**Product:** a four-pole automatic transfer switch, 63 A

**Who needs it and why**
- Builders of distribution cabinets for clinics, lifts, pumps and shops with a standby generator.
- When the normal supply fails, the load must move to standby by itself and return later.

**What it must do**
- Switch three phases and neutral to normal, off or standby, and stay there without power.
- Never join the sources, even with a welded contact.
- Act below 180 V, above 250 V or on phase loss; start the generator; delays adjustable from 0 to 30 s.
- Work by hand without any supply: off by a push, on with our existing handle (8 mm square socket, 12 mm deep).
- Show its state on the front and report both closed positions through volt-free contacts.

**Ratings (IEC 60947-6-1)**
- 400 V, 50 Hz, AC-33A, with overload breaking at 630 A
- Impulse 8 kV
- Withstand 10 kA for 30 ms; make onto 17 kA peak. An upstream fuse clears faults.
- Control from either source, 220 V at 85 to 110%
- 6,000 mechanical and 2,000 electrical operations

**Fit**
- At most 275 wide, 225 high and 130 mm deep, everything included
- At most 6.5 kg, as one person holds it while fixing it
- Existing panels: three M6 holes, at the top left, top right and bottom right of a rectangle 132 wide and 152 mm high
- M5 cable lugs up to 14 mm wide; normal supply from above, standby and load from below
- Indoors; the cabinet gives the protection against touch and dust

**Business**
- 10,000 a year
- Factory cost aim: €80, tools spread over five years
- We are a switchgear maker with a press shop, machining, welding, assembly and electronics lines. Suppliers offer castings, forgings, extrusions, sintered and headed parts, thermoplastic and thermoset moulding, springs, windings, heat treatment and plating.

## Design

Positions are in millimetres: x to the right, y from the panel (negative to the front), w above the poles' middle.

**1. What the ratings ask of a contact**
- 8 kV impulse asks for 8 mm of air across an open contact. The tips open 9.4.
- 10 kA for 30 ms heats the thinnest conductor most. Two braids of 8 mm² carry 625 A/mm² and warm by about 60 K. The bars, 12 x 2, carry 63 / 24 = 2.6 A/mm² in service.
- 17 kA tries to blow the tips apart. Repulsion grows with the square of the current, so two arms that share it are each pushed with about 24 N, where a single arm would meet about 96 N. I use two arms.
- With the carrier's play taken up, each contact spring gives 26 N at 6.5 mm from the arm's pivot, and the tip lies at 8.5: 26 x 6.5 / 8.5 = 20 N. That alone is too little. The arm is therefore pivoted a third of the way along, so that the fault's field presses on its long tail and adds an estimated 18 N at the tip.
- A 630 A break needs the arc divided. Eight steel plates per contact, 1.2 thick at a pitch of 2.7, do that.

**2. One stack for both sources**
- Two four-pole stacks side by side would take 2 x 86 mm. With 131 left of the first stack and 28.5 right of the second, that makes about 331 against 275 allowed.
- So each pole holds both sources, one shaft above the other at w = ±37. Normal enters at the top, standby at the bottom front, and the load leaves at the bottom rear. Both fixed tips sit on one bridge on the load bar, so no conductors cross.
- A 14 mm lug sets the bay at 15. With 5 mm barriers the pitch is 20.
- Housings, barriers and end plates are BMC, which does not melt beside an arc.

**3. Holding without power**
- The closing coil takes 4.4 A at 45 ohms, which is 870 W. It can only be pulsed, so a mechanism must hold the contacts.
- The closed shaft pushes back with 4 x 40 N x 17 mm + 55 N x 17.4 mm = 3.7 N m. Through the 18 mm crank this puts 205 N into the link. The link stands steeply to its slot, so only 0.35 of that, 72 N, acts along it.
- A toggle driven over dead centre would hold itself, but tripping would have to force it back against the contact springs. A hook behind a 7 mm roller needs an estimated 14 N at the trip coil, so I use the hook.
- One tension spring between the two cranks opens whichever source is closed: 55 N then, 21 N with both open.

**4. One strong solenoid, steered**
- A second closing solenoid would add about 0.9 kg (0.37 kg of copper, the rest iron). That would bring the mass to about the 6.5 kg limit, and it works against the cost aim.
- Instead, a small selection solenoid swings one pusher from link I to link II. Another small one trips the latches. A front button pushes each of their plungers.
- The plunger moves 7 mm. Levers of 17 and 50 turn this into about 20 mm, and the knee needs 17.5, including 2.9 past closed for the latch to drop.
- Laid front to back, the solenoid's 113 mm and the controller's 30 would make 143 deep against 130. It stands upright behind the controller.
- The handle turns the same shaft: 300 N x 17 mm = 5.1 N m.
- The controller can switch on a pump or lift while someone is working on it, so the switch locks in off. Both contact shafts stand out at the right, and a loose steel plate from the box, 96 x 20 x 3, goes over them. Its two 10.3 mm square holes are set 33 degrees from the closed position, so it fits only with both sources open, and a welded contact keeps it off. A padlock through the 7 mm hole in either shaft's end holds it there.
- The plate stops coil and handle alike, as both have to turn these shafts. At 110% voltage the coil brings about 1.5 N m, or 7 N/mm² in the square. While it pushes, the holes' play takes up to 1.2 of the tips' 9.4 mm, and the path by way of the arc plates, 8.06 mm as drawn, shrinks too until the opening spring turns the shaft back. The controller is to give up after three tries.

**5. Never both sources**
- A bar between the cranks is too long for both to be closed. A welded contact holds its crank, and so blocks the other.
- The coils' supply passes the chosen source's own relay and then a changeover relay, so two open gaps lie between the sources.
- Cams hold the position switches until the tips have parted, so a weld reads as closed.

**6. Processes that suit 10,000 a year and €80**
- *Frame, yokes, bars, cranks, links, drive lever, lock plate:* stamped, the bent ones in progressive dies. Uniform sheet and simple bends follow from that.
- *Pins and rivets:* cold headed, and mostly riveted over or pressed in, which saves screws. The linkage's most loaded pins are case-hardened, and their tenons stay soft.
- *Rollers, bushes, closing lever:* sintered.
- *Shafts:* C45; the contact shafts come from drawn square bar, so only their ends are turned, and the right one is drilled for the padlock.
- *BMC parts:* compression moulded, with drafted pockets that need no slides.
- *Covers, bobbins, carriers:* injection moulded in flame-retardant plastics.
- *Shared pieces:* cranks, links, latches, arms and carriers are the same for both sources.
- *Bought:* screws, clips, braids, microswitches, rectifier, fuses, terminal strip and electronic components.

**7. Order of assembly**
1. Press and rivet bushes, spacers and stops into the frame.
2. Fit latches, selector and trip bar, then the solenoid group.
3. Fit manual shaft, interlock, contact shafts, links, spring, flags and microswitches.
4. Braze tips and weld braids.
5. Screw on the tie straps and set the side plate over them. Slide on one housing at a time, fill it, and close it with a barrier or, at the last, the end plate. Add foot and tie bolts.
6. Insert arc chambers, covers and terminal screws.
7. Fit the drive cover and the wired controller. Do the dielectric test with the sources' plug pulled.

**8. Check against the brief**

| Target | Verdict |
|---|---|
| 275 x 225 x 130 | Met: 245.5 x 202.7 x 117 |
| 6.5 kg | Met by estimate: 5.5 to 5.7 kg; to be weighed |
| Panel, lugs, cable sides | Met: 6.8 holes on 132 x 152; 15 mm bays |
| Work by hand | Met: the left button pushes the trip plunger; the handle's square stands out 13. For standby, the right button is held in while the handle is turned |
| Three positions held; sources never joined | Positions met by latches and opening spring. The interlock bar is 65.2 long, and two closed cranks would leave it 60. With a weld, the plastic carrier must hold its shaft against coil or handle: strength to be worked out, and the case tested |
| Voltage limits, generator start, delays | Left to the controller, whose circuit and software aren't in the model yet; to be tested |
| State display, volt-free contacts | Met: ten lamps, two flags, two separate microswitches |
| 8 kV impulse | Missed: the shortest air path across an open contact, by way of the plates, is 8.06 mm as drawn against 8, but the carriers' play on the shaft lets the tips 0.4 nearer, and coil or handle pushing against the lock plate nearer still. The throw or the plates' gaps must grow; then to be tested |
| Heating at 63 A; 10 kA, 17 kA, 630 A | To be tested |
| 85 to 110% voltage, either source | The source being switched to feeds the coils; pull when warm to be worked out and tested |
| 6,000 and 2,000 operations | To be tested |
| €80 | Not costed yet, which must come before release; served by one closing solenoid, stamped and headed parts, and shared pieces |

**Weak spots that remain**
- At 85% voltage the closing pull where the tips touch is an estimated 485 N. The springs ask 285 N greased but 430 N with dry joints, a margin of only 1.13. The grease matters. These pulls are for a cold coil; at 40 °C it takes 7% less current. If the warm pull falls short, the winding must change.
- At 17 kA the tips should stay shut, but the spot may melt. Only a short-circuit test proves that it always parts.
- An opening crank strikes its stop ring with an estimated 2.6 kN. Crank, ring and rivet have yet to be calculated for 6,000 such blows.
- The fuse on each source's control lead lies inside a pole, so changing it means opening the stack. The buyer has yet to say whether that will do.
- A dielectric test with the sources' plug in place destroys the controller; the upper yellow label on its front warns of this.
- The terminals are open.
- The lock needs its loose plate, which the model doesn't show and which has still to be drawn. A padlock through a shaft's end without the plate locks nothing.
- Even locked in off, the switch is no isolator for work on wiring, since isolation asks for more than 8 kV across open contacts, and their air path falls short even of the 8 mm for that. The lower yellow label says so; that work needs an isolator in each supply.

design.py (build123d, millimetres) builds the pieces and their assembly, and ends with product, the parts list, where each made piece names the folder of its shop programs. Its other words: bodies: what moves as one, the first standing still; joins: how the copies of a body hold; joints: a tree, each at 0 in the pose drawn; stops: copies that meet at the end of a range; loops: pins that close a linkage; followers: pushed along until they touch; springs: their two ends; cables: drawn only; order: each copy with the way it comes from, and how far; show: about six seconds of the product at work; stands: false if it is held, hung or bolted down; mounted: what a wall, door or bench holds; along: threaded on before the wire is fixed; yearly: how many are made in a year; spec: the ratings, loads, sizes and flows of such a product; drives: what moves each axis; tools: tool points with their payload; harnesses: wires and cables with their ends, holds and runs, cut to length. Part 1 of 5:

FILE: design.py
"""Four-pole automatic transfer switch, 63 A, 400 V: source I closed, source II open."""

from collections import namedtuple
from math import acos, atan, atan2, ceil, cos, degrees, dist, radians, sin, sqrt, tan

from build123d import *


# x runs from the controller's left edge, y from the panel, w upward from the poles' middle.
MID = 104  # height of the poles' middle above the lowest edge
FRONT, BACK = -112.5, -5
DRAFT = 0.5
WALL = 2
ROOT, SEAT_ROOT = 0.5, 0.25  # radius in the inside corners of mouldings, and where another piece sits in the corner
BLEND, SEAM = 0.6, 0.3  # radius of their edges, and of those that meet in a seam
PRESS, CRANK_PRESS, KNURL = 0.05, 0.09, 0.1  # so much over their holes: bushes and spring pins, the drawn h9 shafts, knurled seats
HUB_PRESS, HUB_LAND, HUB_MOUTH = 0.04, 3, 0.25  # the flags grip the square on a short land
CARRIER_PLAY, CARRIER_LAND = 0.1, 6  # the carriers slide on it, and each finds its place between its own pole's walls
SIDES = (1, -1)  # source I above, source II below

# Pole stack; outlines are (y, w) or (y, w, corner radius)
POLES, PITCH, BAY, FIRST_POLE = 4, 20, 15, 131
POLE_X = [FIRST_POLE + k * PITCH for k in range(POLES)]
BARRIER, PLATE, WEB, SPIGOT = PITCH - BAY, 5.5, 1.5, 1.2  # spigot and ribs end 0.3 short of bars and bridge
STACK_LEFT, STACK_RIGHT = POLE_X[0] - BAY / 2 - PLATE, POLE_X[-1] + BAY / 2 + PLATE
STACK_TOP, STACK_BOTTOM, BODY_W, SHOULDER_W, SHOULDER_Y = 89, -88.5, 67.5, 71.5, -68
BODY_TOP = [(FRONT, BODY_W, 1), (-74, BODY_W), (SHOULDER_Y, SHOULDER_W)]
HOUSING_STEP, HOUSING_BOTTOM = -85.5, -101.5  # under the source II and load terminals
SKIRT_Y, END_SKIRT_Y = -43, -33  # fronts of the skirts beside the load terminals
SHAFT_Y, SHAFT_W, SHAFT_SQUARE, SHAFT_CORNER, SHAFT_END = -95, 37, 10, 2, 225  # the square stands upright when closed
PADLOCK_X, PADLOCK_HOLE = 218, 7  # a padlock here keeps a loose plate on both shafts' squares; it fits only when both are open
SHAFTS = [(SHAFT_Y, s * SHAFT_W) for s in SIDES]
HUB, HUB_LONG, HUB_BORE, HUB_CHAMFER = 16, PITCH - 0.6, 16.3, 0.5  # the bores' chamfers pass the radius at the hubs' roots
THROW, OVERRUN, SLOT_END = 33, 2.9, 3.5  # degrees from closed: open; on past closed, so that the latch drops in freely; the end of the knee's slot
TIE_BOLTS, TIE_BOLT_LENGTH, WASHER = [(-41.5, 39.5), (-41.5, -30.5)], 100, 1.6  # plain and spring washers for M6 are equally thick
STRAP, STRAP_Y = 2, -14  # steel straps lead the tie bolts' pull and the foot's earth to the frame
TIE_SCREWS, TIE_SCREW_LENGTH, TIE_SCREW_SEAT = [(-103, s * 57.5) for s in SIDES], 90, 205.5
LEAD_WAYS = [(-18, 60), (-42, -56)]  # channels for the sensing leads
LEDGE_Y, LEDGE_W = -98.5, 53  # the arc cover's barbs catch behind this ledge
DIMPLES, BARRIER_DIMPLES, DIMPLE_D, DIMPLE_DEEP = [(-104, s * 81.5) for s in SIDES], [(-59.5, 81), (-103.5, -77)], 5, 0.3
NOSE, END_TOP = 2.5, STACK_TOP + 0.7  # the chamfer on the plates' front corners; the end plate stands a little proud
BOSS_X, BLOCK_X, FOOT_SEAT = 208, 211.5, 205.5
SHAFT_BOSS, BOSS_NECK, MIDDLE_BOSS, END_RIB = 23.5, 11.5, (15, 8.5), (-68, -63.5)
FOOT_TOP, FOOT_BOTTOM, FOOT_RIM, FOOT_PLAY = 80, -78, 3.5, 0.4
AUX_SEAT, AUX_PEG, AUX_HOLE, AUX_SLOT = (-110.5, -56.5, 55, 77.7), (-70.5, 70), (-96.5, 69.7), (-107, -102.5, 67.3, 75)  # the end plate's seats for auxiliary switches

# Current path
BAR_WIDE, BAR_THICK, BAR_BEND = 12, 2, 2
UPPER_Y, LOWER_Y, LOAD_Y, CONTACT_Y, TAB_W = -40, -78, -16, -73.5, 62
LAP_Y, LAP, BRIDGE_W = CONTACT_Y + BAR_THICK, (-4, 7), 23.5  # the load bar feeds the contact bridge at its middle
LOAD_BAR = [(LOAD_Y, -101), (LOAD_Y, LAP[0]), (LAP_Y, LAP[0]), (LAP_Y, LAP[1])]
BAR_PLAY, BRIDGE_PLAY = 0.25, 0.13  # on each side, at the mouths of the housing's drafted slots
CHAMBER_REAR, CHAMBER_STEP = -52, 34  # the bay behind the arms
BAR_LEG_Y, BAR_LEG_W = CHAMBER_REAR - BAR_PLAY - BAR_THICK / 2, CHAMBER_STEP - 2  # each source bar runs down its rear wall to take the braids, and ends in a slot
UPPER_BAR = [(UPPER_Y, STACK_TOP - 0.3), (UPPER_Y, TAB_W), (BAR_LEG_Y, TAB_W), (BAR_LEG_Y, BAR_LEG_W)]
LOWER_BAR = [(LOWER_Y, -85), (LOWER_Y, -TAB_W), (BAR_LEG_Y, -TAB_W), (BAR_LEG_Y, -BAR_LEG_W)]
BAR_RIBS, RIB_PLAY = [(LOAD_Y, -84, -54), (UPPER_Y, 65.5, 71)], 0.3  # (y, from, to): ribs on the next plate hold the bars down in their slots
TERMINALS = [(UPPER_Y, 82), (LOWER_Y, -76), (LOAD_Y, -94)]
NUT_SQUARE, NUT_HIGH = 8, 4  # DIN 557 M5
TERMINAL_SCREW, TIP_POCKET = 12, 9.5  # the screw fills its nut over a lug of up to 4, and clears the pocket without one
UPPER_TAP_W, LOWER_TAP_Y, TAP_HOLE = 70, -64.5, 1.7  # the controller's taps are soldered in here
TAP_D, TAP_FUSE, TAP_RESISTOR = 6.8, 32, 18  # a fuse on phase A and a resistor on B and C guard each lead at its bar
TAP_LEAD, TAP_REACH, TAP_DROP, TAP_TAIL = 0.8, 11, 3.5, 3  # their formed leads

# Moving contact, about its shaft, closed: (rearward, outward)
# Two arms share the current. They are pivoted at a third of their length, so the field of a fault presses on their tails and holds the tips shut:
# at 17 kA it adds 18 N to a tip's 20 N, against the 24 N with which the tips repel each other.
ARM_THICK, ARM_FRONT, ARM_REAR, ARM_PAD, ARM_HEEL, ARM_TAIL, ARM_TONGUE = 2.5, 8, 15, 17.5, 6, 5.5, 3.5
ARM_PIVOT, ARM_PIN, ARM_EYE, ARM_WASHER = (11.5, -8.5), (3, 10, 0.25), 3.2, (7, 3.2, 0.5)
ARM_X = (ARM_THICK + ARM_WASHER[2]) / 2
WIPE, WIPE_OVERRUN = 10.5, 8  # degrees; the tips have 1.5 of overtravel, and open 9.4
ARM_STEP = ARM_FRONT + (ARM_HEEL - ARM_PIVOT[1]) * tan(radians(WIPE))  # the tail's edge lies flat on the carrier when open
TIP_AT, FIXED_TIP_AT, TIP_THICK, TIP_CROWN = -17, -18, 1.5, 20
MOVING_TIP, FIXED_TIP = (ARM_THICK, 6), (7, 8)
SPRING_AT, SPRING_FLOOR, SPRING_SEAT, SPRING_PITCH, SPRING_POCKET = -15, -1.5, ARM_PIVOT[0], 4.4, 4.5  # the seat lies in line with the pivot, so it does not rub on the spring
CARRIER_HALF, CARRIER_TOP, CARRIER_NOSE, CARRIER_FLOOR = 5.6, 9.6, -18.3, 6.6
CARRIER_SLOT = 2 * ARM_X + ARM_THICK + 0.3
CARRIER_BODY = [(-5, 6), (-2.5, CARRIER_TOP, 2), (3.7, CARRIER_TOP, 2), (16, -2.7, 4), (16, -11, 4), (8.5, CARRIER_NOSE, 1), (-3, CARRIER_NOSE, 2), (-3, -6)]
BRAID_D, BRAID_FREE = 4, 41  # a bare rope of 8 mm2 for each arm; it stands in an arch, and bends on 8.5 or more over the whole stroke
BRAID_CROWNS = {1: (25.5, 20.7), -1: (28, 17.8)}  # the top of the arch, closed and open
FERRULE_WIDE, FERRULE_THICK, FERRULE_LONG = 3.8, 4.4, 5
BAR_FERRULE = (BAR_LEG_Y - (BAR_THICK + FERRULE_THICK) / 2 - SHAFT_Y, CHAMBER_STEP + 1 + FERRULE_LONG - SHAFT_W)  # where the rope leaves it

# Arc chamber and its cover
ARC_COVER_W, VENTS, VENT_LONG, VENT_WIDE = 62.5, [7.7 + 5.5 * k for k in range(4)], 9.6, 1.3
HOLDER_W, HOLDER_HALF, HOLDER_INSIDE, HOLDER_WALL, HOLDER_LUG = 12, BAY / 2 - 0.15, 4.4, 1.4, (-104.5, -101)
GROOVE_X, GROOVE_PLAY = 6.05, 0.15  # the plates' seats at their mouths
THROAT = ARM_X + ARM_THICK / 2 + 1.45  # half the way that plates and guard leave to the arms
SPLITTER_Y = [-78.4 - 2.7 * k for k in range(8)]
SPLITTER, SPLITTER_FROM, SPLITTER_NOTCH = 1.2, 2.7, (7.2, 8.4)  # from plate to plate, an open contact keeps more than 8 of air
RUNNER, RUNNER_HALF, RUNNER_W = 1, 4, SHAFT_W + FIXED_TIP_AT - FIXED_TIP[1] / 2 - 0.2
GUARD, HOOD_Y, HOOD_W, HOOD_HALF = 1.3, -108.8, VENTS[-1] + 1.5, 5.8  # the guard's hood leads the cooled gas to the outer vents
HOOD_LEAN = 1.4  # away from the opening carrier; the mould's halves shut beside it
CHUTE_W, CHUTE_REAR = HOLDER_W + GUARD + 0.2, CONTACT_Y - BAR_THICK / 2  # the chamber slides in between the edges of a gap in floor and spigot
SNAP_W, SNAP_HALF, BARB, BARB_SLOPE = LEDGE_W - 0.25, 4, 0.95, 30  # the cover's snap legs
BLADE_NOTCH, BLADE_ROOM = 2.6, 2.5  # a blade reaches so far behind the cover
GATE_W, GATE_POCKET, GATE_ROOM, GATE_LIP = 36, 8, 0.4, 0.6  # the vestige of the cover's gate lies in a pocket, so long and deep, behind a lip of the next plate
POLE_LABEL = (5.9, -47.2, -32.4, 1.8)  # half width, bottom, top, corners
SOURCE_LABEL = (-4, 4, -27.5, -19.5)  # on top of the first pole

# Frame and foot
SHEET, BEND = 2.5, 2
CHEEK_LEFT, CHEEK_RIGHT = 13, 103  # outer faces
INNER_RIGHT = CHEEK_RIGHT - SHEET
FLANGE_LEFT_W, FLANGE_RIGHT_W = 83.2, 86.5
FIX_X, FIX_W, FIX_SPAN, FIX_RISE, FIX_HOLE = 224.2, 76, 132, 152, 6.8
FOOT_X, FOOT_W, FOOT_CHAMFER = 232.5, 84.7, 2.5
SPACERS = TIE_SCREWS + [(STRAP_Y, w) for y, w in TIE_BOLTS]
SPACER_END, SPACER_THREAD = STACK_LEFT - CHEEK_RIGHT + 1.8, 8
BUSH_D, BUSH_FLANGE = 13, (16, 0.9)
FRAME_WAYS = [*LEAD_WAYS, (-64, 56.5), (-61, -70)]  # grommets for the harness
LEFT_TIES = {"I top": (-28, 70, 180), "I middle": (-58, 52, 270), "I bottom": (-24, -42, 270), "upper": (-67, 22, 270), "lower": (-42, -28, 270)}  # (y, w, heading)
RIGHT_TIES, TIE_HOLE, TIE_BRIDGE, TIE_LUG = {"II": (-23, -62, -20)}, 3.5, 7.5, 18  # a cable tie goes through two holes in a cheek, or one in a small yoke's lug
EARTH = (110, -40)
DRIVER_WAY = 8  # through the right cheek to the rectifier's screw
WELD_NUT = (7, 3.5)  # DIN 928 M4, as the sheet is too thin for this thread

# Linkage between the right cheek and the poles
LINK_THICK, CRANK_X, LINK_X, STEER_X, SPRING_X, LATCH_X = 3, 105.5, 108.8, 112.5, 114.5, 98.8
CRANK, CRANK_END, CRANK_CLOSED, LINK, KNEE_W, EYE, PIN = 18, 11, 15, 37, 7, 10, 5
RING_HIGH, RING_SINK, SLOT_RUNOUT = 3.5, 0.8, 0.8  # each crank opens against a stop ring under its link
SMALL_PIN, TENON, SMALL_TENON, RIVET_HEAD = 4, 4, 3, 0.7  # pins run in holes PIN and SMALL_PIN, and are riveted in the tenons' holes
RUN5, RUN4 = PIN - 0.15, SMALL_PIN - 0.15  # running diameters, as headed
LATCH_ROLLER, LATCH_ROLLER_BORE, LATCH_ROLLER_WIDE = 7, 3, 2.8  # the latch's hook rolls off it
GROUND5, GROUND4, GROUND3 = (hole - 0.06 for hole in (PIN, SMALL_PIN, LATCH_ROLLER_BORE))  # and as ground, where the contacts' force goes through
ROLLER, ROLLER_FLANGE = 8, (11, 1)  # a roller takes each knee's side thrust in the cheek's slot
THIN, THIN_BEND = 2, 1.6  # sheet of selector, trip bar and small yokes
MANUAL, MANUAL_END = (-45, 49.5), -13
JOURNAL, JOURNAL_PLAY = 10, 0.1  # a bush closes by 0.04 when it is pressed in, and zinc takes 0.01
CRANK_PILOT, CRANK_SEAT = 10.2, 11.6  # the journal passes freely through the crank's square, which goes on up to a shoulder
HANDLE_SQUARE, HANDLE_SEAT, LEVER_FLATS, LEVER_THREAD = 8, 14, 7, 9
LEVER_WASHER = (12, 4.3, 1.6)  # DIN 7349: it spans the drive lever's hole, and clamps the lever on the shaft's shoulders
LEVER, LEVER_REST = 50, -60.6
PUSHER, PUSHER_WIDE, PUSHER_WAIST, PUSHER_GUIDE, STEER_LINK = 23.7, 8, 6.4, 18.5, 25.7  # its waist passes the other source's link
SELECTOR_PIVOT, SELECTOR_ARM, SELECTOR_REST, SELECTOR_EAR_X = (-78, 22), 27.5, 16.5, 89
LATCH_Y, LATCH_W, LATCH_SEAT, LATCH_SPRING_AT, LATCH_SPRING_X, LATCH_BITE = -78, 10.5, 5.5, (9.5, 3.8), 93, 2.2
LATCH_DRAW, LATCH_STOP, SOLE_SLOPE, TRIP_GAP = 0.35, 1, 30, 0.5
TRIP_PIVOT, TRIP_FACE, TRIP_EAR_X = (-71, -40), -81.3, 93
STOP_PIN = (3, 8, 5.2, 1.8)  # shank and head
STOP_PINS = [(LATCH_Y + LATCH_STOP, 0), (TRIP_FACE - THIN - STOP_PIN[0] / 2, 0)]  # the latches rest on one, the trip bar on the other
LOBE, LOBE_D, INTERLOCK_Y, INTERLOCK_PINS, INTERLOCK_PLAY = 10.5, 8, -93.5, (13, -13), 0.8
FLAG_X, FLAG_LONG, CAM, CAM_LIP = 112.4, 10.6, 13.4, 10.7  # the cam's dwell, and the inside of its lip over the crank
CAM_EDGES, CAM_CORING = [(15, 62), (15, 77), (8.4, 108)], (9.6, 78, 2)  # it lets the switches go only when the tips have parted
FLAG_FIELDS = [(8, 120), (17.3, 128), (17, 150), (15, 180), (14, 190)]  # radius and angle of each edge
FLAG_LIP = (3.6, 1.2)  # long and thick: it carries the fields on over the crank
FLAG_CORING = [(15.2, 133), (15.2, 148), (13.2, 178), (7.4, 176), (8.3, 148), (8.6, 136)]
SWITCH_Y, SWITCH_W, SWITCH_THICK, SWITCH_CASE = -85, 52.6, 6.4, (-7.5, 12.3, 0, 9.5)
SWITCH_HINGE, SWITCH_LEVER, SWITCH_TIP, SWITCH_FREE = (10, -0.9), 16, 2.6, 13  # a lever with a round tip, which hangs so many degrees when free
SEPARATOR, SEPARATOR_OVER = 0.25, 5  # film parts the 12 V switch from the user's, and stands so far over their tags
SWITCH_HOLES = [(-2.4, 2.9), (7.1, 2.9)]  # subminiature pattern, 9.5 apart
SWITCH_TAGS, SWITCH_HIGH = {"COM": -5.7, "NO": 3.1, "NC": 10.4}, 13

# Solenoids
COIL_X, COIL_Y, CLOSE_STROKE, YOKE = 58, -28, 7, 4
SHELF_W, COIL_LONG, COIL_D, PLUNGER_D, CORE_TOP = 22, 64, 48, 23.7, -23
COIL_TOP = SHELF_W - YOKE
COIL_BOTTOM = COIL_TOP - COIL_LONG
YOKE_FLOOR = COIL_BOTTOM - YOKE
YOKE_SCREWS = [(COIL_X + s * 37, y) for s in SIDES for y in (-36, -18)]
MAGNET_SCREWS = [(COIL_X + s * 22, w) for s in SIDES for w in (32, 46, 60)]
SUNK_HEAD, SUNK_RIM, SUNK_BY = 5.6, 0.3, 0.1  # DIN 965 M3; the heads lie under the frame's back
COUNTERSINK = SUNK_HEAD + 2 * (SUNK_RIM + SUNK_BY)
RECTIFIER = (COIL_X + COIL_D / 2 + 0.5 + YOKE, -37, -20)  # its leads stand ahead of the yoke, 7 from it and 11 from the cheek
RECTIFIER_CASE, RECTIFIER_THICK, RECTIFIER_PITCH, RECTIFIER_LEAD = (-5.7, 12.8, -11, 11), 3.5, 5.08, 7  # case GBU, about its hole
SMALL_FRONT, SMALL_BACK, SMALL_CORE, SMALL_NOSE, SMALL_D, STROKE = -69, -37, -50, -85.5, 10, 4.5
FORK_Y, FORK_PIN, CROSS_PIN = SELECTOR_PIVOT[0] - STROKE / 2, 3, 4
TUBE_D, TUBE_WALL, TUBE_SEAT, CORE_D, CORE_FLANGE, CORE_THREAD = 25, 0.5, 25.25, 23.8, 31, 10
PLUNGER_TAPER, PLUNGER_NECK, PLUNGER_FORK, SMALL_FORK = (31, 36), 12, (4.5, 17), (2.5, 12.5)  # forks are (wide, deep)
CLOSING_POCKET, CORE_POCKET, PLUNGER_POCKET = 6.5, 6, 22  # diameter and depths for the return spring
CLOSING_WINDING, SMALL_WINDING = (2750, 0.4), (1980, 0.14)  # turns and wire
LEVER_HUB, SMALL_EYE, CORE_TENON = (16, 12), SMALL_D + 0.2, 7
TAPE = 0.4  # reinforced, as the drive cover's notch opens on the coils
PAD, PAD_ROOM = 1.5, 1  # each coil is shorter than its yoke, and a foam pad, squeezed by a third, holds it still
PROTECTOR, PROTECTOR_W = (7.5, 3.7, 20), -18  # it cuts off a closing coil that stays on
CLOSING_LEADS, SMALL_LEADS_Y = -60, -57.5  # the closing coil's leads leave at this angle, the small ones' to the left
Bobbin = namedtuple("Bobbin", "bore barrel coil long cheek cuff window")  # cheek and cuff keep a winding 6.3 from steel
CLOSING_BOBBIN = Bobbin(TUBE_D + 0.1, 28.5, COIL_D - 2 * TAPE, COIL_LONG - PAD_ROOM - 2 * TAPE, WALL, 10, 7)
SMALL_BOBBIN = Bobbin(SMALL_EYE, 12, 17.4, SMALL_BACK - SMALL_FRONT - 2 * THIN - PAD_ROOM - 2 * TAPE, 3, 3.4, 5)
SMALL_BOBBIN_Y = SMALL_BACK - THIN - PAD_ROOM - TAPE
SMALL_POCKET, SMALL_CORE_POCKET, SMALL_PLUNGER_POCKET = 4.5, 4, 8

# Coil springs
Spring = namedtuple("Spring", "outside wire coils free")
CONTACT_SPRING = Spring(4.2, 0.8, 10, 16.1)  # 26 N closed, with the carrier's play taken up; a pair gives 40 N at the tips
OPENING_SPRING = Spring(6.5, 1.2, 43, 61)  # 55 N with a source closed, 21 N with both open
LATCH_SPRING = Spring(5, 0.45, 30, 22.2)  # 1.4 N
CLOSING_SPRING = Spring(6, 0.8, 26, 46)  # 13 N, 21 N pulled in
SMALL_SPRING = Spring(4, 0.4, 14.5, 23)  # 2.5 N, 4.2 N pulled in
BUTTON_SPRING = Spring(10, 0.65, 6.5, 23)  # 2 N, 3.6 N pressed
HOOK_GROOVE = 0.65  # a hook lies in a groove of this share of its pin's diameter

# Controller; places are (x, w)
COVER_X, COVER_W, SEAM_Y, FLOOR_Y, RAISED_Y = STACK_LEFT - 0.2, 86, -103, -87, -115.5
INSIDE = FRONT + WALL
LEG_REACH, LEG_REAR = {1: 86, -1: INNER_RIGHT - 0.3}, -4  # of the drive cover; the lower leg keeps fingers from the wiring
LEG_LIP = (-6.3, 76)  # front and lower edge of the upper leg's rear lip
COVER_WEB, LEG_NOTCH, LEG_SLIT, LEG_DIMPLE, DEEP_DRAFT = 2.5, (70.3, -26), (3.3, 5.8, -94, -90), (66, -13), 1
WELL_X, WELL_W, WELL_REAR, WELL_WALL = LEG_REACH[1] + 0.2, 63.2, -27, 2.2  # the well in front of the left foot
BASE_RIM, BASE_LEFT, BASE_RIGHT = FLANGE_LEFT_W - 0.3, COVER_WEB + 0.3, INNER_RIGHT - 0.2
RAISED, RAISED_RAMP, BEZEL = (10, 104.5, -16.5, 57.2), 6, 27
BUTTON_X, BUTTON_W, BUTTON_D, BUTTON_FACE, BUTTON_SEAT = (36, 77), 35, 20, -117, -98
BUTTONS = [(x, BUTTON_W) for x in BUTTON_X]
STEM_D, STEM_BORE, SLEEVE_D = 7.8, 5, 10.6  # a button's stem at its root, and its guide in the base
STEM_GAP = 0.5  # a stem ends short of its plunger, so that the controller's place has no say in the latches'
SMALL_SCREWS = [(x + s * 4.5, (SMALL_FRONT + SMALL_BACK) / 2) for x in BUTTON_X for s in SIDES]
LEFT_SCREWS, RIGHT_SCREWS, SCREW_SEAT = [(5.3, 52), (5.3, -61)], [(109, w) for w in (77.5, 0, -77.5)], -107.5
TOP_SCREWS, CORNER_SCREW = [(6.5, -24), (6.5, -80)], (109, -100)
WINDOW_X, WINDOW_W, WINDOW = 111.4, 47.5, (9.5, 5.6)
WINDOW_LABEL = (104.8, COVER_X, 41.5, 61.5)
WARNINGS, WARNING_LABEL = [(111, s * 23) for s in SIDES], (11.5, 32)  # above and below the middle cover screw
RATING_LABEL, WIRING_LABEL, OVERLAY = (13, 101.3, -7.7, 53.4), (5.7, 96.6, 62, 74), (11.7, 103, -80.3, -16.8)
LABEL, FILM, LABEL_CORNER = 0.2, 0.5, 1.5
PANEL_X = 57.5
LAMPS = [(PANEL_X + s * 23.3, -24.2 - 8.15 * k) for s in SIDES for k in range(4)] + [(PANEL_X, -24.2), (PANEL_X, -36.4)]
DIALS = [(PANEL_X - s * 10, -54.8) for s in SIDES]
KEYS, KEY_D, KEY_FLANGE, KEY_TRAVEL, KEY_ROOM = [(PANEL_X + 16.2 * (k - 1.5), -70.2) for k in range(4)], 10, 11.6, 0.25, 0.3
OVERLAY_HOLES = [(3.6, LAMPS), (4.4, DIALS), (KEY_D + 0.6, KEYS)]
WAYS, WAY_PITCH, STRIP_X, WAY_W = 12, 7.62, 51.1, 79.3
WAY_X = [STRIP_X + WAY_PITCH * (k - (WAYS - 1) / 2) for k in range(WAYS)]
BOARD, POWER_Y, DISPLAY_Y = 1.6, -92.6, -105.5  # front faces
LABEL_POSTS, EDGE_POSTS, PANEL_POSTS = [(8, 65), (80, 65), (93.5, -77)], [(8, -77), (10, -39)], [(79, 19.6)]  # by the wall that they stand on
BASE_POSTS = LABEL_POSTS + EDGE_POSTS + PANEL_POSTS
HEADER, HEADER_PITCH, HEADER_BODY, SOCKET_BODY = (64, -33), 2.54, 2.5, 8.5  # pin 1 of the boards' connector
HEADER_PINS = [(HEADER[0] + HEADER_PITCH * a, HEADER[1] + HEADER_PITCH * b) for a in range(4) for b in range(2)]
COIL_SOCKET, SWITCH_SOCKET, SIGNAL_SOCKET = (23.4, -5.6), (48.5, 46), (28.2, 66)  # pin 1 of each, behind the power board
SOCKET_WINDOWS = [(-6.5, 6.5, -30.5, 5), (-4, 11.5, -4.5, 4.5), (-5, 20.5, -6.5, 6.5)]  # in the base, about those pins
SOURCE_SOCKET = (36.5, -55)  # one plug takes both sources, so they cannot be crossed
SOURCE_PINS = {"A1": 1, "N1": 3, "B1": 5, "C1": 6, "C2": 7, "B2": 8, "N2": 10, "A2": 12}  # an empty way lies beside each pin that has mains on it
COIL_FUSE, SOURCE_RELAYS = (22.7, -49.5), (58, -70)  # a fuse holder and two relays stand behind the board too
FUSE_BAY = [(15.7, -42.5, 1), (30, -42.5, 1), (30, -47, 1), (97, -47, 1), (97, -62.5, 1), (89, -62.5, 1), (89, -77.5, 1), (27, -77.5, 1), (27, -56.5, 1), (15.7, -56.5, 1)]
DISPLAY_POSTS = [(24, -22), (69, -22), (24, -62), (84, -59), (PANEL_X, -62)]
POST_D, POST_PILOT, POST_MOUTH, POST_GRIP = 5.6, 2.4, 3.2, 7  # posts for 2.9 tapping screws
SHORT_POST_D, SHORT_PILOT = 5, 1.75  # and for 2.2


def polar(centre, radius, angle):
    return centre[0] + radius * cos(radians(angle)), centre[1] + radius * sin(radians(angle))


def heading(a, b):
    return degrees(atan2(b[1] - a[1], b[0] - a[0]))


def elbow(a, from_a, b, from_b):
    """The pin that two links share, left of the line from a to b."""
    span = dist(a, b)
    return polar(a, from_a, heading(a, b) + degrees(acos((from_a**2 + span**2 - from_b**2) / (2 * from_a * span))))


def toggle(turn):
    """Crank pin and knee of the upper linkage, with its shaft so many degrees from closed."""
    pin = polar(SHAFTS[0], CRANK, CRANK_CLOSED + turn)
    return pin, (pin[0] + sqrt(LINK**2 - (pin[1] - KNEE_W) ** 2), KNEE_W)


def on_tail(behind, along):
    """A place on an arm's tail, from its heel: behind its slanted edge, and along it."""
    return polar(polar((ARM_STEP, ARM_HEEL), behind, -WIPE), along, 90 - WIPE)


ORIGIN = (0, 0)
ARM_FERRULE = on_tail(FERRULE_THICK / 2, ARM_TAIL)
ANCHOR = (LATCH_Y + LATCH_SPRING_AT[0], LATCH_W + LATCH_SPRING_AT[1])
OPEN_SEAT = SPRING_SEAT + (ARM_PIVOT[1] - SPRING_AT - CONTACT_SPRING.outside / 2) * tan(radians(WIPE))  # where the spring's rim meets an open arm
TURNS = {1: 0, -1: -THROW}
KNEE_ENDS = [toggle(SLOT_END)[1], polar(toggle(-THROW)[1], SLOT_RUNOUT, 0)]
STOP_RINGS = [(SELECTOR_PIVOT[0], s * SELECTOR_PIVOT[1]) for s in SIDES]  # the selector's stud is the upper one's rivet
RING_D = 2 * dist(toggle(-THROW)[0], STOP_RINGS[0]) - CRANK_END
LEVER_SWING = 2 * degrees(atan(CLOSE_STROKE / 2 / (COIL_Y - MANUAL[0])))
SELECTOR_SWING = 2 * degrees(atan(STROKE / 2 / (BUTTON_W - SELECTOR_PIVOT[1])))
LEVER_PIN = polar(MANUAL, LEVER, LEVER_REST)
LEVER_STOP = polar(polar(MANUAL, 32, LEVER_REST), 9, LEVER_REST + 90)
SELECTOR_PIN = polar(SELECTOR_PIVOT, SELECTOR_ARM, SELECTOR_REST)
GUIDE_PIN = elbow(LEVER_PIN, PUSHER_GUIDE, SELECTOR_PIN, STEER_LINK)
LOBE_DROP = LOBE * sin(radians(THROW / 2))
INTERLOCK_LIFT = LOBE_DROP + LOBE * sin(radians(THROW / 2 + SLOT_END))
PLUNGER_PIN_W = MANUAL[1] + CLOSE_STROKE / 2
FORK_SLOT = ((FORK_Y, BUTTON_W - 1), (FORK_Y, BUTTON_W + 8))
DIAL_TICKS = [(polar(dial, 2.6, a), polar(dial, 3.4, a)) for dial in DIALS for a in range(-45, 226, 45)]
TRIP_CLIPS = [CHEEK_LEFT - 0.85, CHEEK_LEFT + SHEET + 0.1, BUTTON_X[0] - 2.25, TRIP_EAR_X + 1.1]  # the left cheek alone locates the rod
SWITCH_PIVOT = (SWITCH_Y + SWITCH_HINGE[0], SWITCH_W + SWITCH_HINGE[1])
SWITCH_HELD = heading(elbow(SHAFTS[0], CAM + SWITCH_TIP / 2, SWITCH_PIVOT, SWITCH_LEVER), SWITCH_PIVOT)  # the lever's slope on the dwell


# Sketches and features that the pieces share


def outline(*corners):
    """A polygon; a third number rounds that corner."""
    points = [c[:2] for c in corners]
    if sum(a[0] * b[1] - a[1] * b[0] for a, b in zip(points, points[1:] + points[:1])) < 0:
        points.reverse()
    with BuildSketch() as s:
        Polygon(*points, align=None)
        for a, b, radius in (c for c in corners if len(c) == 3):
            fillet(s.vertices().sort_by_distance((a, b, 0))[0], radius)
    return s.sketch


def oblong(a0, a1, b0, b1, radius=0, grow=0):
    wide, high = abs(a1 - a0) + 2 * grow, abs(b1 - b0) + 2 * grow
    with BuildSketch() as s, Locations(((a0 + a1) / 2, (b0 + b1) / 2)):
        RectangleRounded(wide, high, radius) if radius else Rectangle(wide, high)
    return s.sketch


def discs(diameter, *centres):
    with BuildSketch() as s, Locations(*(centres or [ORIGIN])):
        Circle(diameter / 2)
    return s.sketch


def slots(width, *ends):
    with BuildSketch() as s:
        for a, b in ends:
            with Locations(((a[0] + b[0]) / 2, (a[1] + b[1]) / 2)):
                SlotCenterToCenter(dist(a, b), width, rotation=heading(a, b))
    return s.sketch


def lever(a, across_a, b, across_b):
    """Two round ends and their tangents."""
    way, spread = heading(a, b), degrees(acos((across_a - across_b) / 2 / dist(a, b)))
    with BuildSketch() as s:
        with BuildLine():
            heel = ThreePointArc(*(polar(a, across_a / 2, way + t) for t in (spread, 180, -spread)))
            toe = ThreePointArc(*(polar(b, across_b / 2, way + t) for t in (-spread, 0, spread)))
            Line(heel @ 1, toe @ 0)
            Line(toe @ 1, heel @ 0)
        make_face()
    return s.sketch


def flats(diameter, wide, high):
    """A round section with flats."""
    with BuildSketch() as s:
        Circle(diameter / 2)
        Rectangle(wide, high, mode=Mode.INTERSECT)
    return s.sketch


def shaft_section(play=0):
    """Drawn square bar with round corners."""
    return oblong(0, 0, 0, 0, SHAFT_CORNER + play / 2, grow=(SHAFT_SQUARE + play) / 2)


def hexagons(across, *centres):
    with BuildSketch() as s, Locations(*(centres or [ORIGIN])):
        RegularPolygon(across / 2, 6, major_radius=False)
    return s.sketch


def bent(path, thick, radius):
    """The section of a strip that is bent along a centre line, with this inner radius."""
    ways = [heading(a, b) for a, b in zip(path, path[1:])]
    edges = {1: [], -1: []}
    for point, before, after in zip(path, ways[:1] + ways, ways + ways[-1:]):
        turn = (after - before + 180) % 360 - 180
        for side, edge in edges.items():
            corner = polar(point, thick / 2 / cos(radians(turn / 2)), before + turn / 2 + side * 90)
            edge.append((*corner, radius + thick * (side * turn < 0)) if turn else corner)
    return outline(*edges[1], *reversed(edges[-1]))


def mirrored(half):
    """The upper half of an outline, and its image below."""
    return [*half, *((c[0], -c[1], *c[2:]) for c in reversed(half))]


def on_side(side, corners):
    return [(c[0], side * c[1], *c[2:]) for c in corners]


def prism(plane, sketch, start, end, taper, mode, blend=0):
    """Extrudes a sketch between two levels; with a taper it narrows from the start, and a blend rounds the edges of its end."""
    base, way = plane.offset(start), plane.z_dir * (1 if end > start else -1)
    solids = []
    for face in sketch.faces():
        solid = extrude(face.moved(base.location), abs(end - start), dir=way, mode=Mode.PRIVATE).solid()
        if taper:
            walls = [f for f in solid.faces() if abs(f.normal_at().dot(way)) < 0.5]
            solid = solid.draft(walls, Plane(base.origin, z_dir=way), taper)
        if blend:
            solid = solid.fillet(blend, solid.faces().sort_by(Axis(base.origin, way))[-1].edges())
        solids.append(solid)
    add(solids, mode=mode)


ADD, CUT, KEEP = Mode.ADD, Mode.SUBTRACT, Mode.INTERSECT


def extrude_x(sketch, x0, x1, mode=ADD, taper=0, blend=0):
    """The sketch is in (y, w)."""
    prism(Plane.YZ, sketch, x0, x1, taper, mode, blend)


def extrude_y(sketch, y0, y1, mode=ADD, taper=0, blend=0):
    """The sketch is in (x, w)."""
    prism(Plane.XZ, sketch, -y0, -y1, taper, mode, blend)


def extrude_z(sketch, w0, w1, mode=ADD, taper=0, blend=0):
    """The sketch is in (x, y)."""
    prism(Plane.XY, sketch, w0, w1, taper, mode, blend)


def revolve_z(*profile, mode=ADD):
    """The profile is in (radius, height)."""
    revolve(outline(*profile).moved(Plane.XZ.location).faces(), Axis.Z, mode=mode)


def round_roots(part, edges, radius=ROOT):
    """Fillets those of the edges that are inside corners."""
    normals = {edge: [] for edge in edges}
    for face in part.faces():
        for edge in normals.keys() & set(face.edges()):
            normals[edge].append(face.normal_at(edge @ 0.5))
    creases = [(edge, a - b) for edge, (a, *others) in normals.items() for b in others if a.dot(b) < 0.9]
    fillet([edge for edge, across in creases if part.solid().is_inside(edge @ 0.5 + across * 0.02)], radius)


def edges_at(part, plane, level):
    return part.edges().filter_by(lambda edge: all(abs(plane.to_local_coords(edge @ u).Z - level) < 0.001 for u in (0, 0.4, 1)))


def cross_recess(top, across, deep):
    for plane in (Plane.XZ, Plane.YZ):
        wedge = outline((-across / 2, top + 0.1), (across / 2, top + 0.1), (across / 6, top - deep), (-across / 6, top - deep))
        prism(plane, wedge, -across / 9, across / 9, 0, CUT)


def blade_slot(top, head, deep):
    """Makes a combination head of a cross recess."""
    extrude_z(oblong(-head, head, -head / 16, head / 16), top, top - deep, CUT)


# Pole stack

CHAMBER = [(LEDGE_Y, LEDGE_W), (LEDGE_Y, 62.5), (CHAMBER_REAR, 62.5, 5), (CHAMBER_REAR, CHAMBER_STEP), (-68, CHAMBER_STEP, 3), (CONTACT_Y, 28)]
CHAMBER_SPIGOT = mirrored([(-110, 50, 1), (-94, 50, 1), (-94, 62.2, 1), (CHAMBER_REAR - 0.3, 62.2, 5), (CHAMBER_REAR - 0.3, CHAMBER_STEP + 0.3, 1),
                           (-68.2, CHAMBER_STEP + 0.3, 3), (-73.8, 28.2, 1)])
HOUSING_CORING = [  # the sensing leads run in the last two pockets
    [(-68, 0), (-50, 0), (-50, 29), (-68, 29)], [(-68, -8), (-50, -8), (-50, -29), (-68, -29)],
    [(-47, 0), (-8, 0), (-8, 25), (-47, 25)], [(-47, -8), (-20, -8), (-20, -22), (-47, -22)],
    [(-28, 77), (-8, 77), (-8, 86), (-28, 86)], [(-12, -3), (-8, -3), (-8, -86), (-12, -86)],
    [(-35, 28), (-8, 28), (-8, 74), (-35, 74)], [(-49, -66), (-49, -43), (-33, -38), (-33, -25), (-20, -25), (-20, -83), (-66.8, -83), (-66.8, -66)],
]
BEND_RELIEF = [(CONTACT_Y, 0), (LAP_Y, 0), (LAP_Y + BAR_BEND, LAP[0] - BAR_THICK / 2), (CONTACT_Y, LAP[0] - BAR_THICK / 2)]  # a blunt land between the bridge and the load bar's bend
TAP_PLACES = [Pos(0, UPPER_Y, UPPER_TAP_W), Pos(0, LOWER_TAP_Y, -TAB_W) * Rot(0, 180, 0) * Rot(90, 0, 0)]
FOOT_EDGE = [(-38, FOOT_TOP, 5), (-41, TIE_BOLTS[0][1] + 12, 6), (-48.5, TIE_BOLTS[0][1] + 5, 7), (-48.5, TIE_BOLTS[0][1] - 5, 7), (-41, TIE_BOLTS[0][1] - 12, 6),
             (-41, TIE_BOLTS[1][1] + 12, 6), (-48.5, TIE_BOLTS[1][1] + 5, 7), (-48.5, TIE_BOLTS[1][1] - 5, 7), (-41, TIE_BOLTS[1][1] - 12, 6), (-38, FOOT_BOTTOM, 5)]


def nose(front, top):
    return [(front, top - NOSE, 1), (front + NOSE, top, 1)]


def underside(skirt, bottom):
    return [(BACK, -MID, 1), (skirt, -MID, 1), (skirt, bottom, 1), (FRONT + NOSE / 2, bottom, 1), (FRONT, bottom + NOSE / 2, 1)]


def stack_bores(x0, x1, leads=True):
    """The holes that run through the whole stack."""
    extrude_x(discs(HUB_BORE + 0.2, *SHAFTS), x0, x1, CUT, DRAFT)
    extrude_x(discs(6.6, *TIE_BOLTS), x0, x1, CUT, DRAFT)
    extrude_x(discs(4.5, *TIE_SCREWS), x0, x1, CUT, DRAFT)
    if leads:
        extrude_x(discs(8, *LEAD_WAYS), x0, x1, CUT, DRAFT)


def hub_chamfers(face, inward):
    extrude_x(discs(HUB_BORE + 0.2 + 2 * HUB_CHAMFER, *SHAFTS), face, face + inward * 2 * HUB_CHAMFER, CUT, 45)


def chute_gap(rear):
    return oblong(FRONT, rear, -CHUTE_W, CHUTE_W, 2 * ROOT)


def tap_saddle(side):
    """A rib on the housing's floor, in which a tap's fuse or resistor is glued."""
    radius, middle = TAP_D / 2, -TAP_DROP - TAP_RESISTOR / 2 - WALL
    with BuildPart() as p:
        extrude_x(oblong(TAP_REACH - radius, TAP_REACH + radius, middle - WALL, middle + WALL, ROOT), side * (WEB - BAY / 2), side * (1 - radius), taper=DEEP_DRAFT)
        extrude_z(discs(TAP_D + 0.1, (0, TAP_REACH)), 0, -TAP_FUSE, CUT)
    return p.part


def plate_pockets(face, floor, *more):
    """Coring in the hidden face of a plate."""
    for pocket in (*more, (-70, -55, 2, 60), (-70, -55, -60, -2), (-49, -10, -17, 26), (-49, -30, 53, 67), (-49, -10, -64, -44), (-72, -50, -81, -64), (-34, -10, 71, 85), (-34, -10, -81, -68)):
        extrude_x(oblong(*pocket, 3), face, floor, CUT, 2, 2 * ROOT)


def stack_spigots(face):
    """What stands into the housing beside a plate: the chamber's spigot, ribs on the bars, and pegs that keep the nuts under their screws."""
    half = BAR_THICK / 2
    extrude_x(outline(*CHAMBER_SPIGOT) - chute_gap(LAP_Y), face, face - SPIGOT)
    hub_chamfers(face - SPIGOT, 1)
    for y, w0, w1 in BAR_RIBS:
        extrude_x(oblong(y - half, y + half, w0, w1, ROOT, grow=BAR_PLAY - RIB_PLAY), face, face - SPIGOT, taper=DRAFT)
    for y, w in TERMINALS:
        peg = oblong(y + half + BAR_PLAY, y + half + NUT_HIGH, w - NUT_SQUARE / 2, w + NUT_SQUARE / 2, ROOT, grow=-RIB_PLAY)
        extrude_x(peg, face, face - (BAY - NUT_SQUARE) / 2 + RIB_PLAY, taper=DEEP_DRAFT, blend=SEAT_ROOT)


def gate_pocket(face):
    extrude_x(oblong(FRONT + GATE_LIP, INSIDE + 0.3, GATE_W - GATE_POCKET / 2, GATE_W + GATE_POCKET / 2, ROOT), face, face + GATE_ROOM, CUT, 20)


def make_pole_housing():
    face, floor, back = BAY / 2, WEB - BAY / 2, -BAY / 2
    with BuildPart() as p:
        extrude_x(outline(*BODY_TOP, (UPPER_Y, SHOULDER_W), (UPPER_Y, STACK_TOP), (BACK, STACK_TOP, 1), (BACK, HOUSING_BOTTOM, 1), (LOAD_Y, HOUSING_BOTTOM),
                          (LOAD_Y, HOUSING_STEP), (LOWER_Y, HOUSING_STEP),
                          (LOWER_Y, -BODY_W), (FRONT, -BODY_W, 1), (FRONT, -ARC_COVER_W), (INSIDE, -ARC_COVER_W), (INSIDE, ARC_COVER_W), (FRONT, ARC_COVER_W)), face, back, taper=DRAFT)
        extrude_x(outline(*mirrored([(FRONT, LEDGE_W), *CHAMBER])), face, floor, CUT, DRAFT)
        for (y, w), *path, end in (UPPER_BAR, LOWER_BAR, LOAD_BAR):
            run = [(y, w * 1.05), *path, polar(end, 0.3, heading(path[-1], end))]
            extrude_x(bent(run, BAR_THICK + 2 * BAR_PLAY, BAR_BEND - BAR_PLAY), face, floor, CUT, DRAFT)
        extrude_x(oblong(CONTACT_Y, CONTACT_Y, 0.8 - BRIDGE_W, BRIDGE_W - 0.8, grow=BAR_THICK / 2 + BRIDGE_PLAY), face, floor, CUT, DRAFT)
        extrude_x(outline(*BEND_RELIEF), face, floor, CUT, DRAFT)
        for y, w in TERMINALS:  # pockets for the nut and the screw's tip
            extrude_x(oblong(y, y + NUT_HIGH + 1.3, w - 4.2, w + 4.2), face, -NUT_SQUARE / 2, CUT, DRAFT)
            extrude_x(oblong(y, y + TIP_POCKET, w - 2.8, w + 2.8), face, -2.8, CUT, DRAFT)
        for pocket in HOUSING_CORING:
            extrude_x(outline(*[(y, w, 1.5) for y, w in pocket]), face, floor, CUT, DRAFT, 2 * ROOT)
        for window in ((UPPER_Y, -34, UPPER_TAP_W - 2, UPPER_TAP_W + 2), (LOWER_TAP_Y - 2, LOWER_TAP_Y + 2, -TAB_W, -68)):  # the sensing leads reach the source bars here
            extrude_x(oblong(*window), face, -2, CUT, DRAFT)
        extrude_x(oblong(FRONT, INSIDE + BLADE_ROOM, ARC_COVER_W - WALL, ARC_COVER_W - 0.2, ROOT), face, -ROOT, CUT, DRAFT)
        extrude_x(chute_gap(CHUTE_REAR), floor, back, CUT)
        for side, place in zip(SIDES, TAP_PLACES):
            add(place * tap_saddle(side))
        stack_bores(face, back)
        hub_chamfers(floor, -1)
    return p.part


def make_barrier():
    half = BARRIER / 2
    upper_notch = [(SHOULDER_Y, 78.7, 0.8), (-64, 78.7, 1), (-64, 83, 1), (SHOULDER_Y, 83, 1.5)]
    hook = [(-23, 92.7, 1), (-23, 95, 1), (-28, 95, 0.8), (-28, 97.8, 0.8), (-24, 98.7, 2), (-18, 98.7, 1), (BACK, 91.5, 3)]
    lower_notch = [(FRONT, -79.5, 1), (-108.5, -78.5, 1.2), (-108.5, -75, 1.2), (FRONT, -75.5)]
    with BuildPart() as p:
        extrude_x(outline(*BODY_TOP, *upper_notch, *nose(SHOULDER_Y, hook[0][1]), *hook, *underside(SKIRT_Y, STACK_BOTTOM), *lower_notch), -half, half, taper=DRAFT, blend=SEAM)
        stack_spigots(-half)
        gate_pocket(-half)
        plate_pockets(half, -0.5)
        for side in SIDES:
            extrude_x(discs(DIMPLE_D, *BARRIER_DIMPLES), side * half, side * (half - DIMPLE_DEEP), CUT, 45)
        stack_bores(half, -half - SPIGOT)
    return p.part


def strap_outline(w=0, play=0):
    return lever((TIE_BOLTS[0][0], w), 20 + play, (STRAP_Y, w), 12 + play)


def make_side_plate():
    with BuildPart() as p:
        extrude_x(outline(*nose(FRONT, STACK_TOP), (BACK, STACK_TOP, 1), *underside(END_SKIRT_Y, STACK_BOTTOM)), PLATE, 0, taper=DRAFT, blend=BLEND)
        plate_pockets(0, 3, (-108, -73, -24, 24))
        stack_bores(0, PLATE)
        for y, w in TIE_BOLTS:
            extrude_x(strap_outline(w, 0.4), 0, STRAP, CUT, DRAFT)
            extrude_x(discs(9, (STRAP_Y, w)), 0, PLATE, CUT, DRAFT)
        extrude_x(discs(6.2, *TIE_SCREWS), 0, WALL, CUT)  # the spacers' spigots locate it
        extrude_x(discs(DIMPLE_D, *DIMPLES), PLATE, PLATE - DIMPLE_DEEP, CUT)
    return p.part


def make_tie_strap():
    with BuildPart() as p:
        extrude_x(strap_outline(), 0, STRAP)
        extrude_x(discs(8.7, (TIE_BOLTS[0][0], 0)), 0, STRAP, CUT)  # for an M6 clinch nut
        extrude_x(discs(6.2, (STRAP_Y, 0)), 0, STRAP, CUT)
    return p.part


def round_foot(margin, rear):
    """The outline of the foot's upright flange, with a margin."""
    (front, top, radius), *lugs, (_, bottom, _) = FOOT_EDGE
    corners = [(front, top + margin, radius + margin), *lugs, (front, bottom - margin, radius + margin)]
    return outline((rear, top + margin), *[(y - margin, *rest) for y, *rest in corners], (rear, bottom - margin))

def make_end_plate():
    inner, face, (front, rear, low, high) = STACK_RIGHT - PLATE, STACK_RIGHT, AUX_SEAT
    with BuildPart() as p:
        extrude_x(outline(*nose(FRONT, END_TOP), (BACK, END_TOP, 1), *underside(END_SKIRT_Y, -86.5)), inner, face, taper=DRAFT, blend=BLEND)
        stack_spigots(inner)
        gate_pocket(inner)
        extrude_x(oblong(*END_RIB, -low - WALL, low + WALL), face, face + 2, taper=DRAFT, blend=BLEND)
        extrude_x(round_foot(FOOT_RIM, -7.5), face, face + SHEET, taper=DRAFT, blend=BLEND)
        extrude_x(round_foot(FOOT_PLAY, BACK), face + SHEET, FOOT_SEAT, CUT)
        extrude_x(discs(MIDDLE_BOSS[0], (SHAFT_Y, 0)) - discs(MIDDLE_BOSS[1], (SHAFT_Y, 0)), face, BOSS_X + 2.3, taper=1, blend=BLEND)
        for side, shaft, screw in zip(SIDES, SHAFTS, TIE_SCREWS):
            with BuildSketch(mode=Mode.PRIVATE) as boss:
                add([discs(SHAFT_BOSS, shaft), slots(BOSS_NECK, (shaft, screw))])
                fillet(boss.vertices().sort_by_distance((Vector(shaft) + Vector(screw)) / 2)[:2], 3)
            extrude_x(boss.sketch, face, BOSS_X, taper=DRAFT, blend=BLEND)
            extrude_x(oblong(front + 0.5, SHAFT_Y + 1.5, side * (low + 1), side * 66.5, 1), face, BOSS_X, taper=DRAFT, blend=BLEND)
            block = [(front, high, 1), (rear, high, 1), (rear, low, 1), (SHAFT_Y, low, 1), (SHAFT_Y, 65, 5), (front, 65, 1)]
            extrude_x(outline(*on_side(side, block)), face, BLOCK_X, taper=DRAFT, blend=BLEND)
            extrude_x(oblong(SHAFT_Y + 3, rear - 2.5, side * (low + 2.5), side * (high - 2.5), 1), BLOCK_X, face, CUT, 1)
            extrude_x(slots(10.5, on_side(side, [AUX_PEG, polar(AUX_PEG, 1.5, 90)])), face, BLOCK_X - 1, taper=1, blend=BLEND)
            extrude_x(discs(3.8, *on_side(side, [AUX_PEG])), BLOCK_X - 1, BLOCK_X + 2, taper=1, blend=BLEND)
            extrude_x(discs(5.5, *on_side(side, [AUX_HOLE])), BLOCK_X, face + 1, CUT, 1)
            extrude_x(oblong(*AUX_SLOT[:2], *(side * w for w in AUX_SLOT[2:]), 1), BLOCK_X, face + 1, CUT, 1)
        extrude_x(discs(9, *TIE_SCREWS), BOSS_X, TIE_SCREW_SEAT, CUT, 1)
        stack_bores(BOSS_X, inner - SPIGOT, leads=False)
        for pocket in ((-49, -10, -21, 30), (-33, -10, 33, 74), (-33, -10, -50, -24)):  # coring
            extrude_x(oblong(*pocket, 3), inner, inner + 2.5, CUT, 2, 2 * ROOT)
    return p.part


def make_foot():
    middle, heel, keyhole = FOOT_SEAT + SHEET / 2, FOOT_SEAT + SHEET + BEND, (FIX_X, FIX_W - 11)
    chamfered = [(FOOT_X, FOOT_CHAMFER - FOOT_W, 1), (FOOT_X - FOOT_CHAMFER, -FOOT_W, 1), (heel + FOOT_CHAMFER, -FOOT_W, 1), (heel, FOOT_CHAMFER - FOOT_W, 1)]
    with BuildPart() as p:
        extrude_z(bent([(middle, -10), (middle, -SHEET / 2), (FIX_X, -SHEET / 2)], SHEET, BEND), FOOT_BOTTOM, FOOT_TOP)
        extrude_x(round_foot(0, -8), FOOT_SEAT, FOOT_SEAT + SHEET)
        extrude_y(outline((heel, FOOT_W, 3), (FOOT_X, FOOT_W, 4), *chamfered), 0, -SHEET)  # its ears start behind the bend
        extrude_y(slots(FIX_HOLE, ((FIX_X, FIX_W), keyhole)), 0, -SHEET, CUT)
        extrude_y(discs(10.4, keyhole), 0, -SHEET, CUT)
        extrude_y(discs(FIX_HOLE, (FIX_X, FIX_W - FIX_RISE)), 0, -SHEET, CUT)
        extrude_x(discs(6.6, *TIE_BOLTS), FOOT_SEAT, FOOT_SEAT + SHEET, CUT)
    return p.part


def terminal_bar(path, terminal):
    y, w = terminal
    with BuildPart() as p:
        extrude_x(bent(path, BAR_THICK, BAR_BEND), -BAR_WIDE / 2, BAR_WIDE / 2)
        fillet(p.edges().filter_by(Axis.Y).group_by(Axis.Z)[-1 if w > 0 else 0], 1)
        extrude_y(discs(5.5, (0, w)), y - BAR_THICK, y + BAR_THICK, CUT)
    return p.part


def make_upper_bar():
    with BuildPart() as p:
        add(terminal_bar(UPPER_BAR, TERMINALS[0]))
        extrude_y(discs(TAP_HOLE, (0, UPPER_TAP_W)), UPPER_Y - BAR_THICK, UPPER_Y + BAR_THICK, CUT)
    return p.part


def make_lower_bar():
    with BuildPart() as p:
        add(terminal_bar(LOWER_BAR, TERMINALS[1]))
        extrude_z(discs(TAP_HOLE, (0, LOWER_TAP_Y)), -TAB_W - BAR_THICK, BAR_THICK - TAB_W, CUT)
    return p.part


def make_load_bar():
    return terminal_bar(LOAD_BAR, TERMINALS[2])


def make_contact_bridge():
    """Carries both fixed tips."""
    with BuildPart() as p:
        extrude_y(oblong(-BAR_WIDE / 2, BAR_WIDE / 2, -BRIDGE_W, BRIDGE_W, 1), CONTACT_Y - BAR_THICK / 2, CONTACT_Y + BAR_THICK / 2)
    return p.part


def carrier_hollow():
    """The slot for the arms with its heel, the springs' twin pocket, and coring between that and the shaft."""
    half, mouth, reach = CARRIER_SLOT / 2, 40, 20
    flare, pocket_flare = ((mouth - floor) * tan(radians(DRAFT)) for floor in (CARRIER_FLOOR, SPRING_FLOOR))
    with BuildPart() as p:
        extrude_x(outline((ARM_FRONT, reach), (ARM_FRONT, 2.5, 1), (ARM_FRONT - 0.6, 1, 1), (ARM_FRONT - 0.6, -5, 1), (CARRIER_FLOOR, -6.2, 1), (CARRIER_FLOOR, -reach), (mouth, -reach), (mouth, reach)), -CARRIER_HALF, CARRIER_HALF)
        extrude_y(oblong(-half, half, -2 * reach, 2 * reach, grow=flare), mouth, 0, KEEP, DRAFT)
        fillet(p.edges().filter_by_position(Axis.Y, 0, ARM_FRONT + 1).filter_by(Axis.X, reverse=True), SEAT_ROOT)
        for hand in SIDES:
            extrude_y(discs(SPRING_POCKET + 2 * pocket_flare, (hand * SPRING_PITCH / 2, SPRING_AT)), mouth, SPRING_FLOOR, taper=DRAFT, blend=SEAT_ROOT)
        extrude_y(oblong(-2, 2, SPRING_AT - 1.5, SPRING_AT + 1.5, grow=pocket_flare), mouth, SPRING_FLOOR, taper=DRAFT, blend=SEAT_ROOT)
        extrude_y(oblong(ROOT - half, half - ROOT, SPRING_AT + 3.8, -7, 1), CARRIER_FLOOR, SPRING_FLOOR + 1, taper=DEEP_DRAFT, blend=ROOT)
    return p.part


def make_carrier():
    """Sleeves the shaft and carries a pair of arms; their tails land on the heel when the contact opens."""
    with BuildSketch() as body:
        add([outline(*CARRIER_BODY), discs(HUB + 3 * ROOT)])
        fillet([body.vertices().sort_by_distance(CARRIER_BODY[end])[0] for end in (0, -1)], 2 * ROOT)
    with BuildPart() as p:
        for side in SIDES:
            extrude_x(body.sketch, 0, side * CARRIER_HALF, taper=DRAFT)
            extrude_x(discs(HUB), side * CARRIER_HALF, side * HUB_LONG / 2, taper=DRAFT)
            round_roots(p, edges_at(p, Plane.YZ, side * CARRIER_HALF))
        for side in SIDES:
            extrude_x(shaft_section(HUB_MOUTH), side * HUB_LONG / 2, side * CARRIER_LAND / 2, CUT, DRAFT)
        extrude_x(shaft_section(CARRIER_PLAY), -CARRIER_LAND, CARRIER_LAND, CUT)
        add(carrier_hollow(), mode=CUT)
        extrude_x(discs(ARM_PIN[0], ARM_PIVOT), -CARRIER_HALF, CARRIER_HALF, CUT)
    return p.part
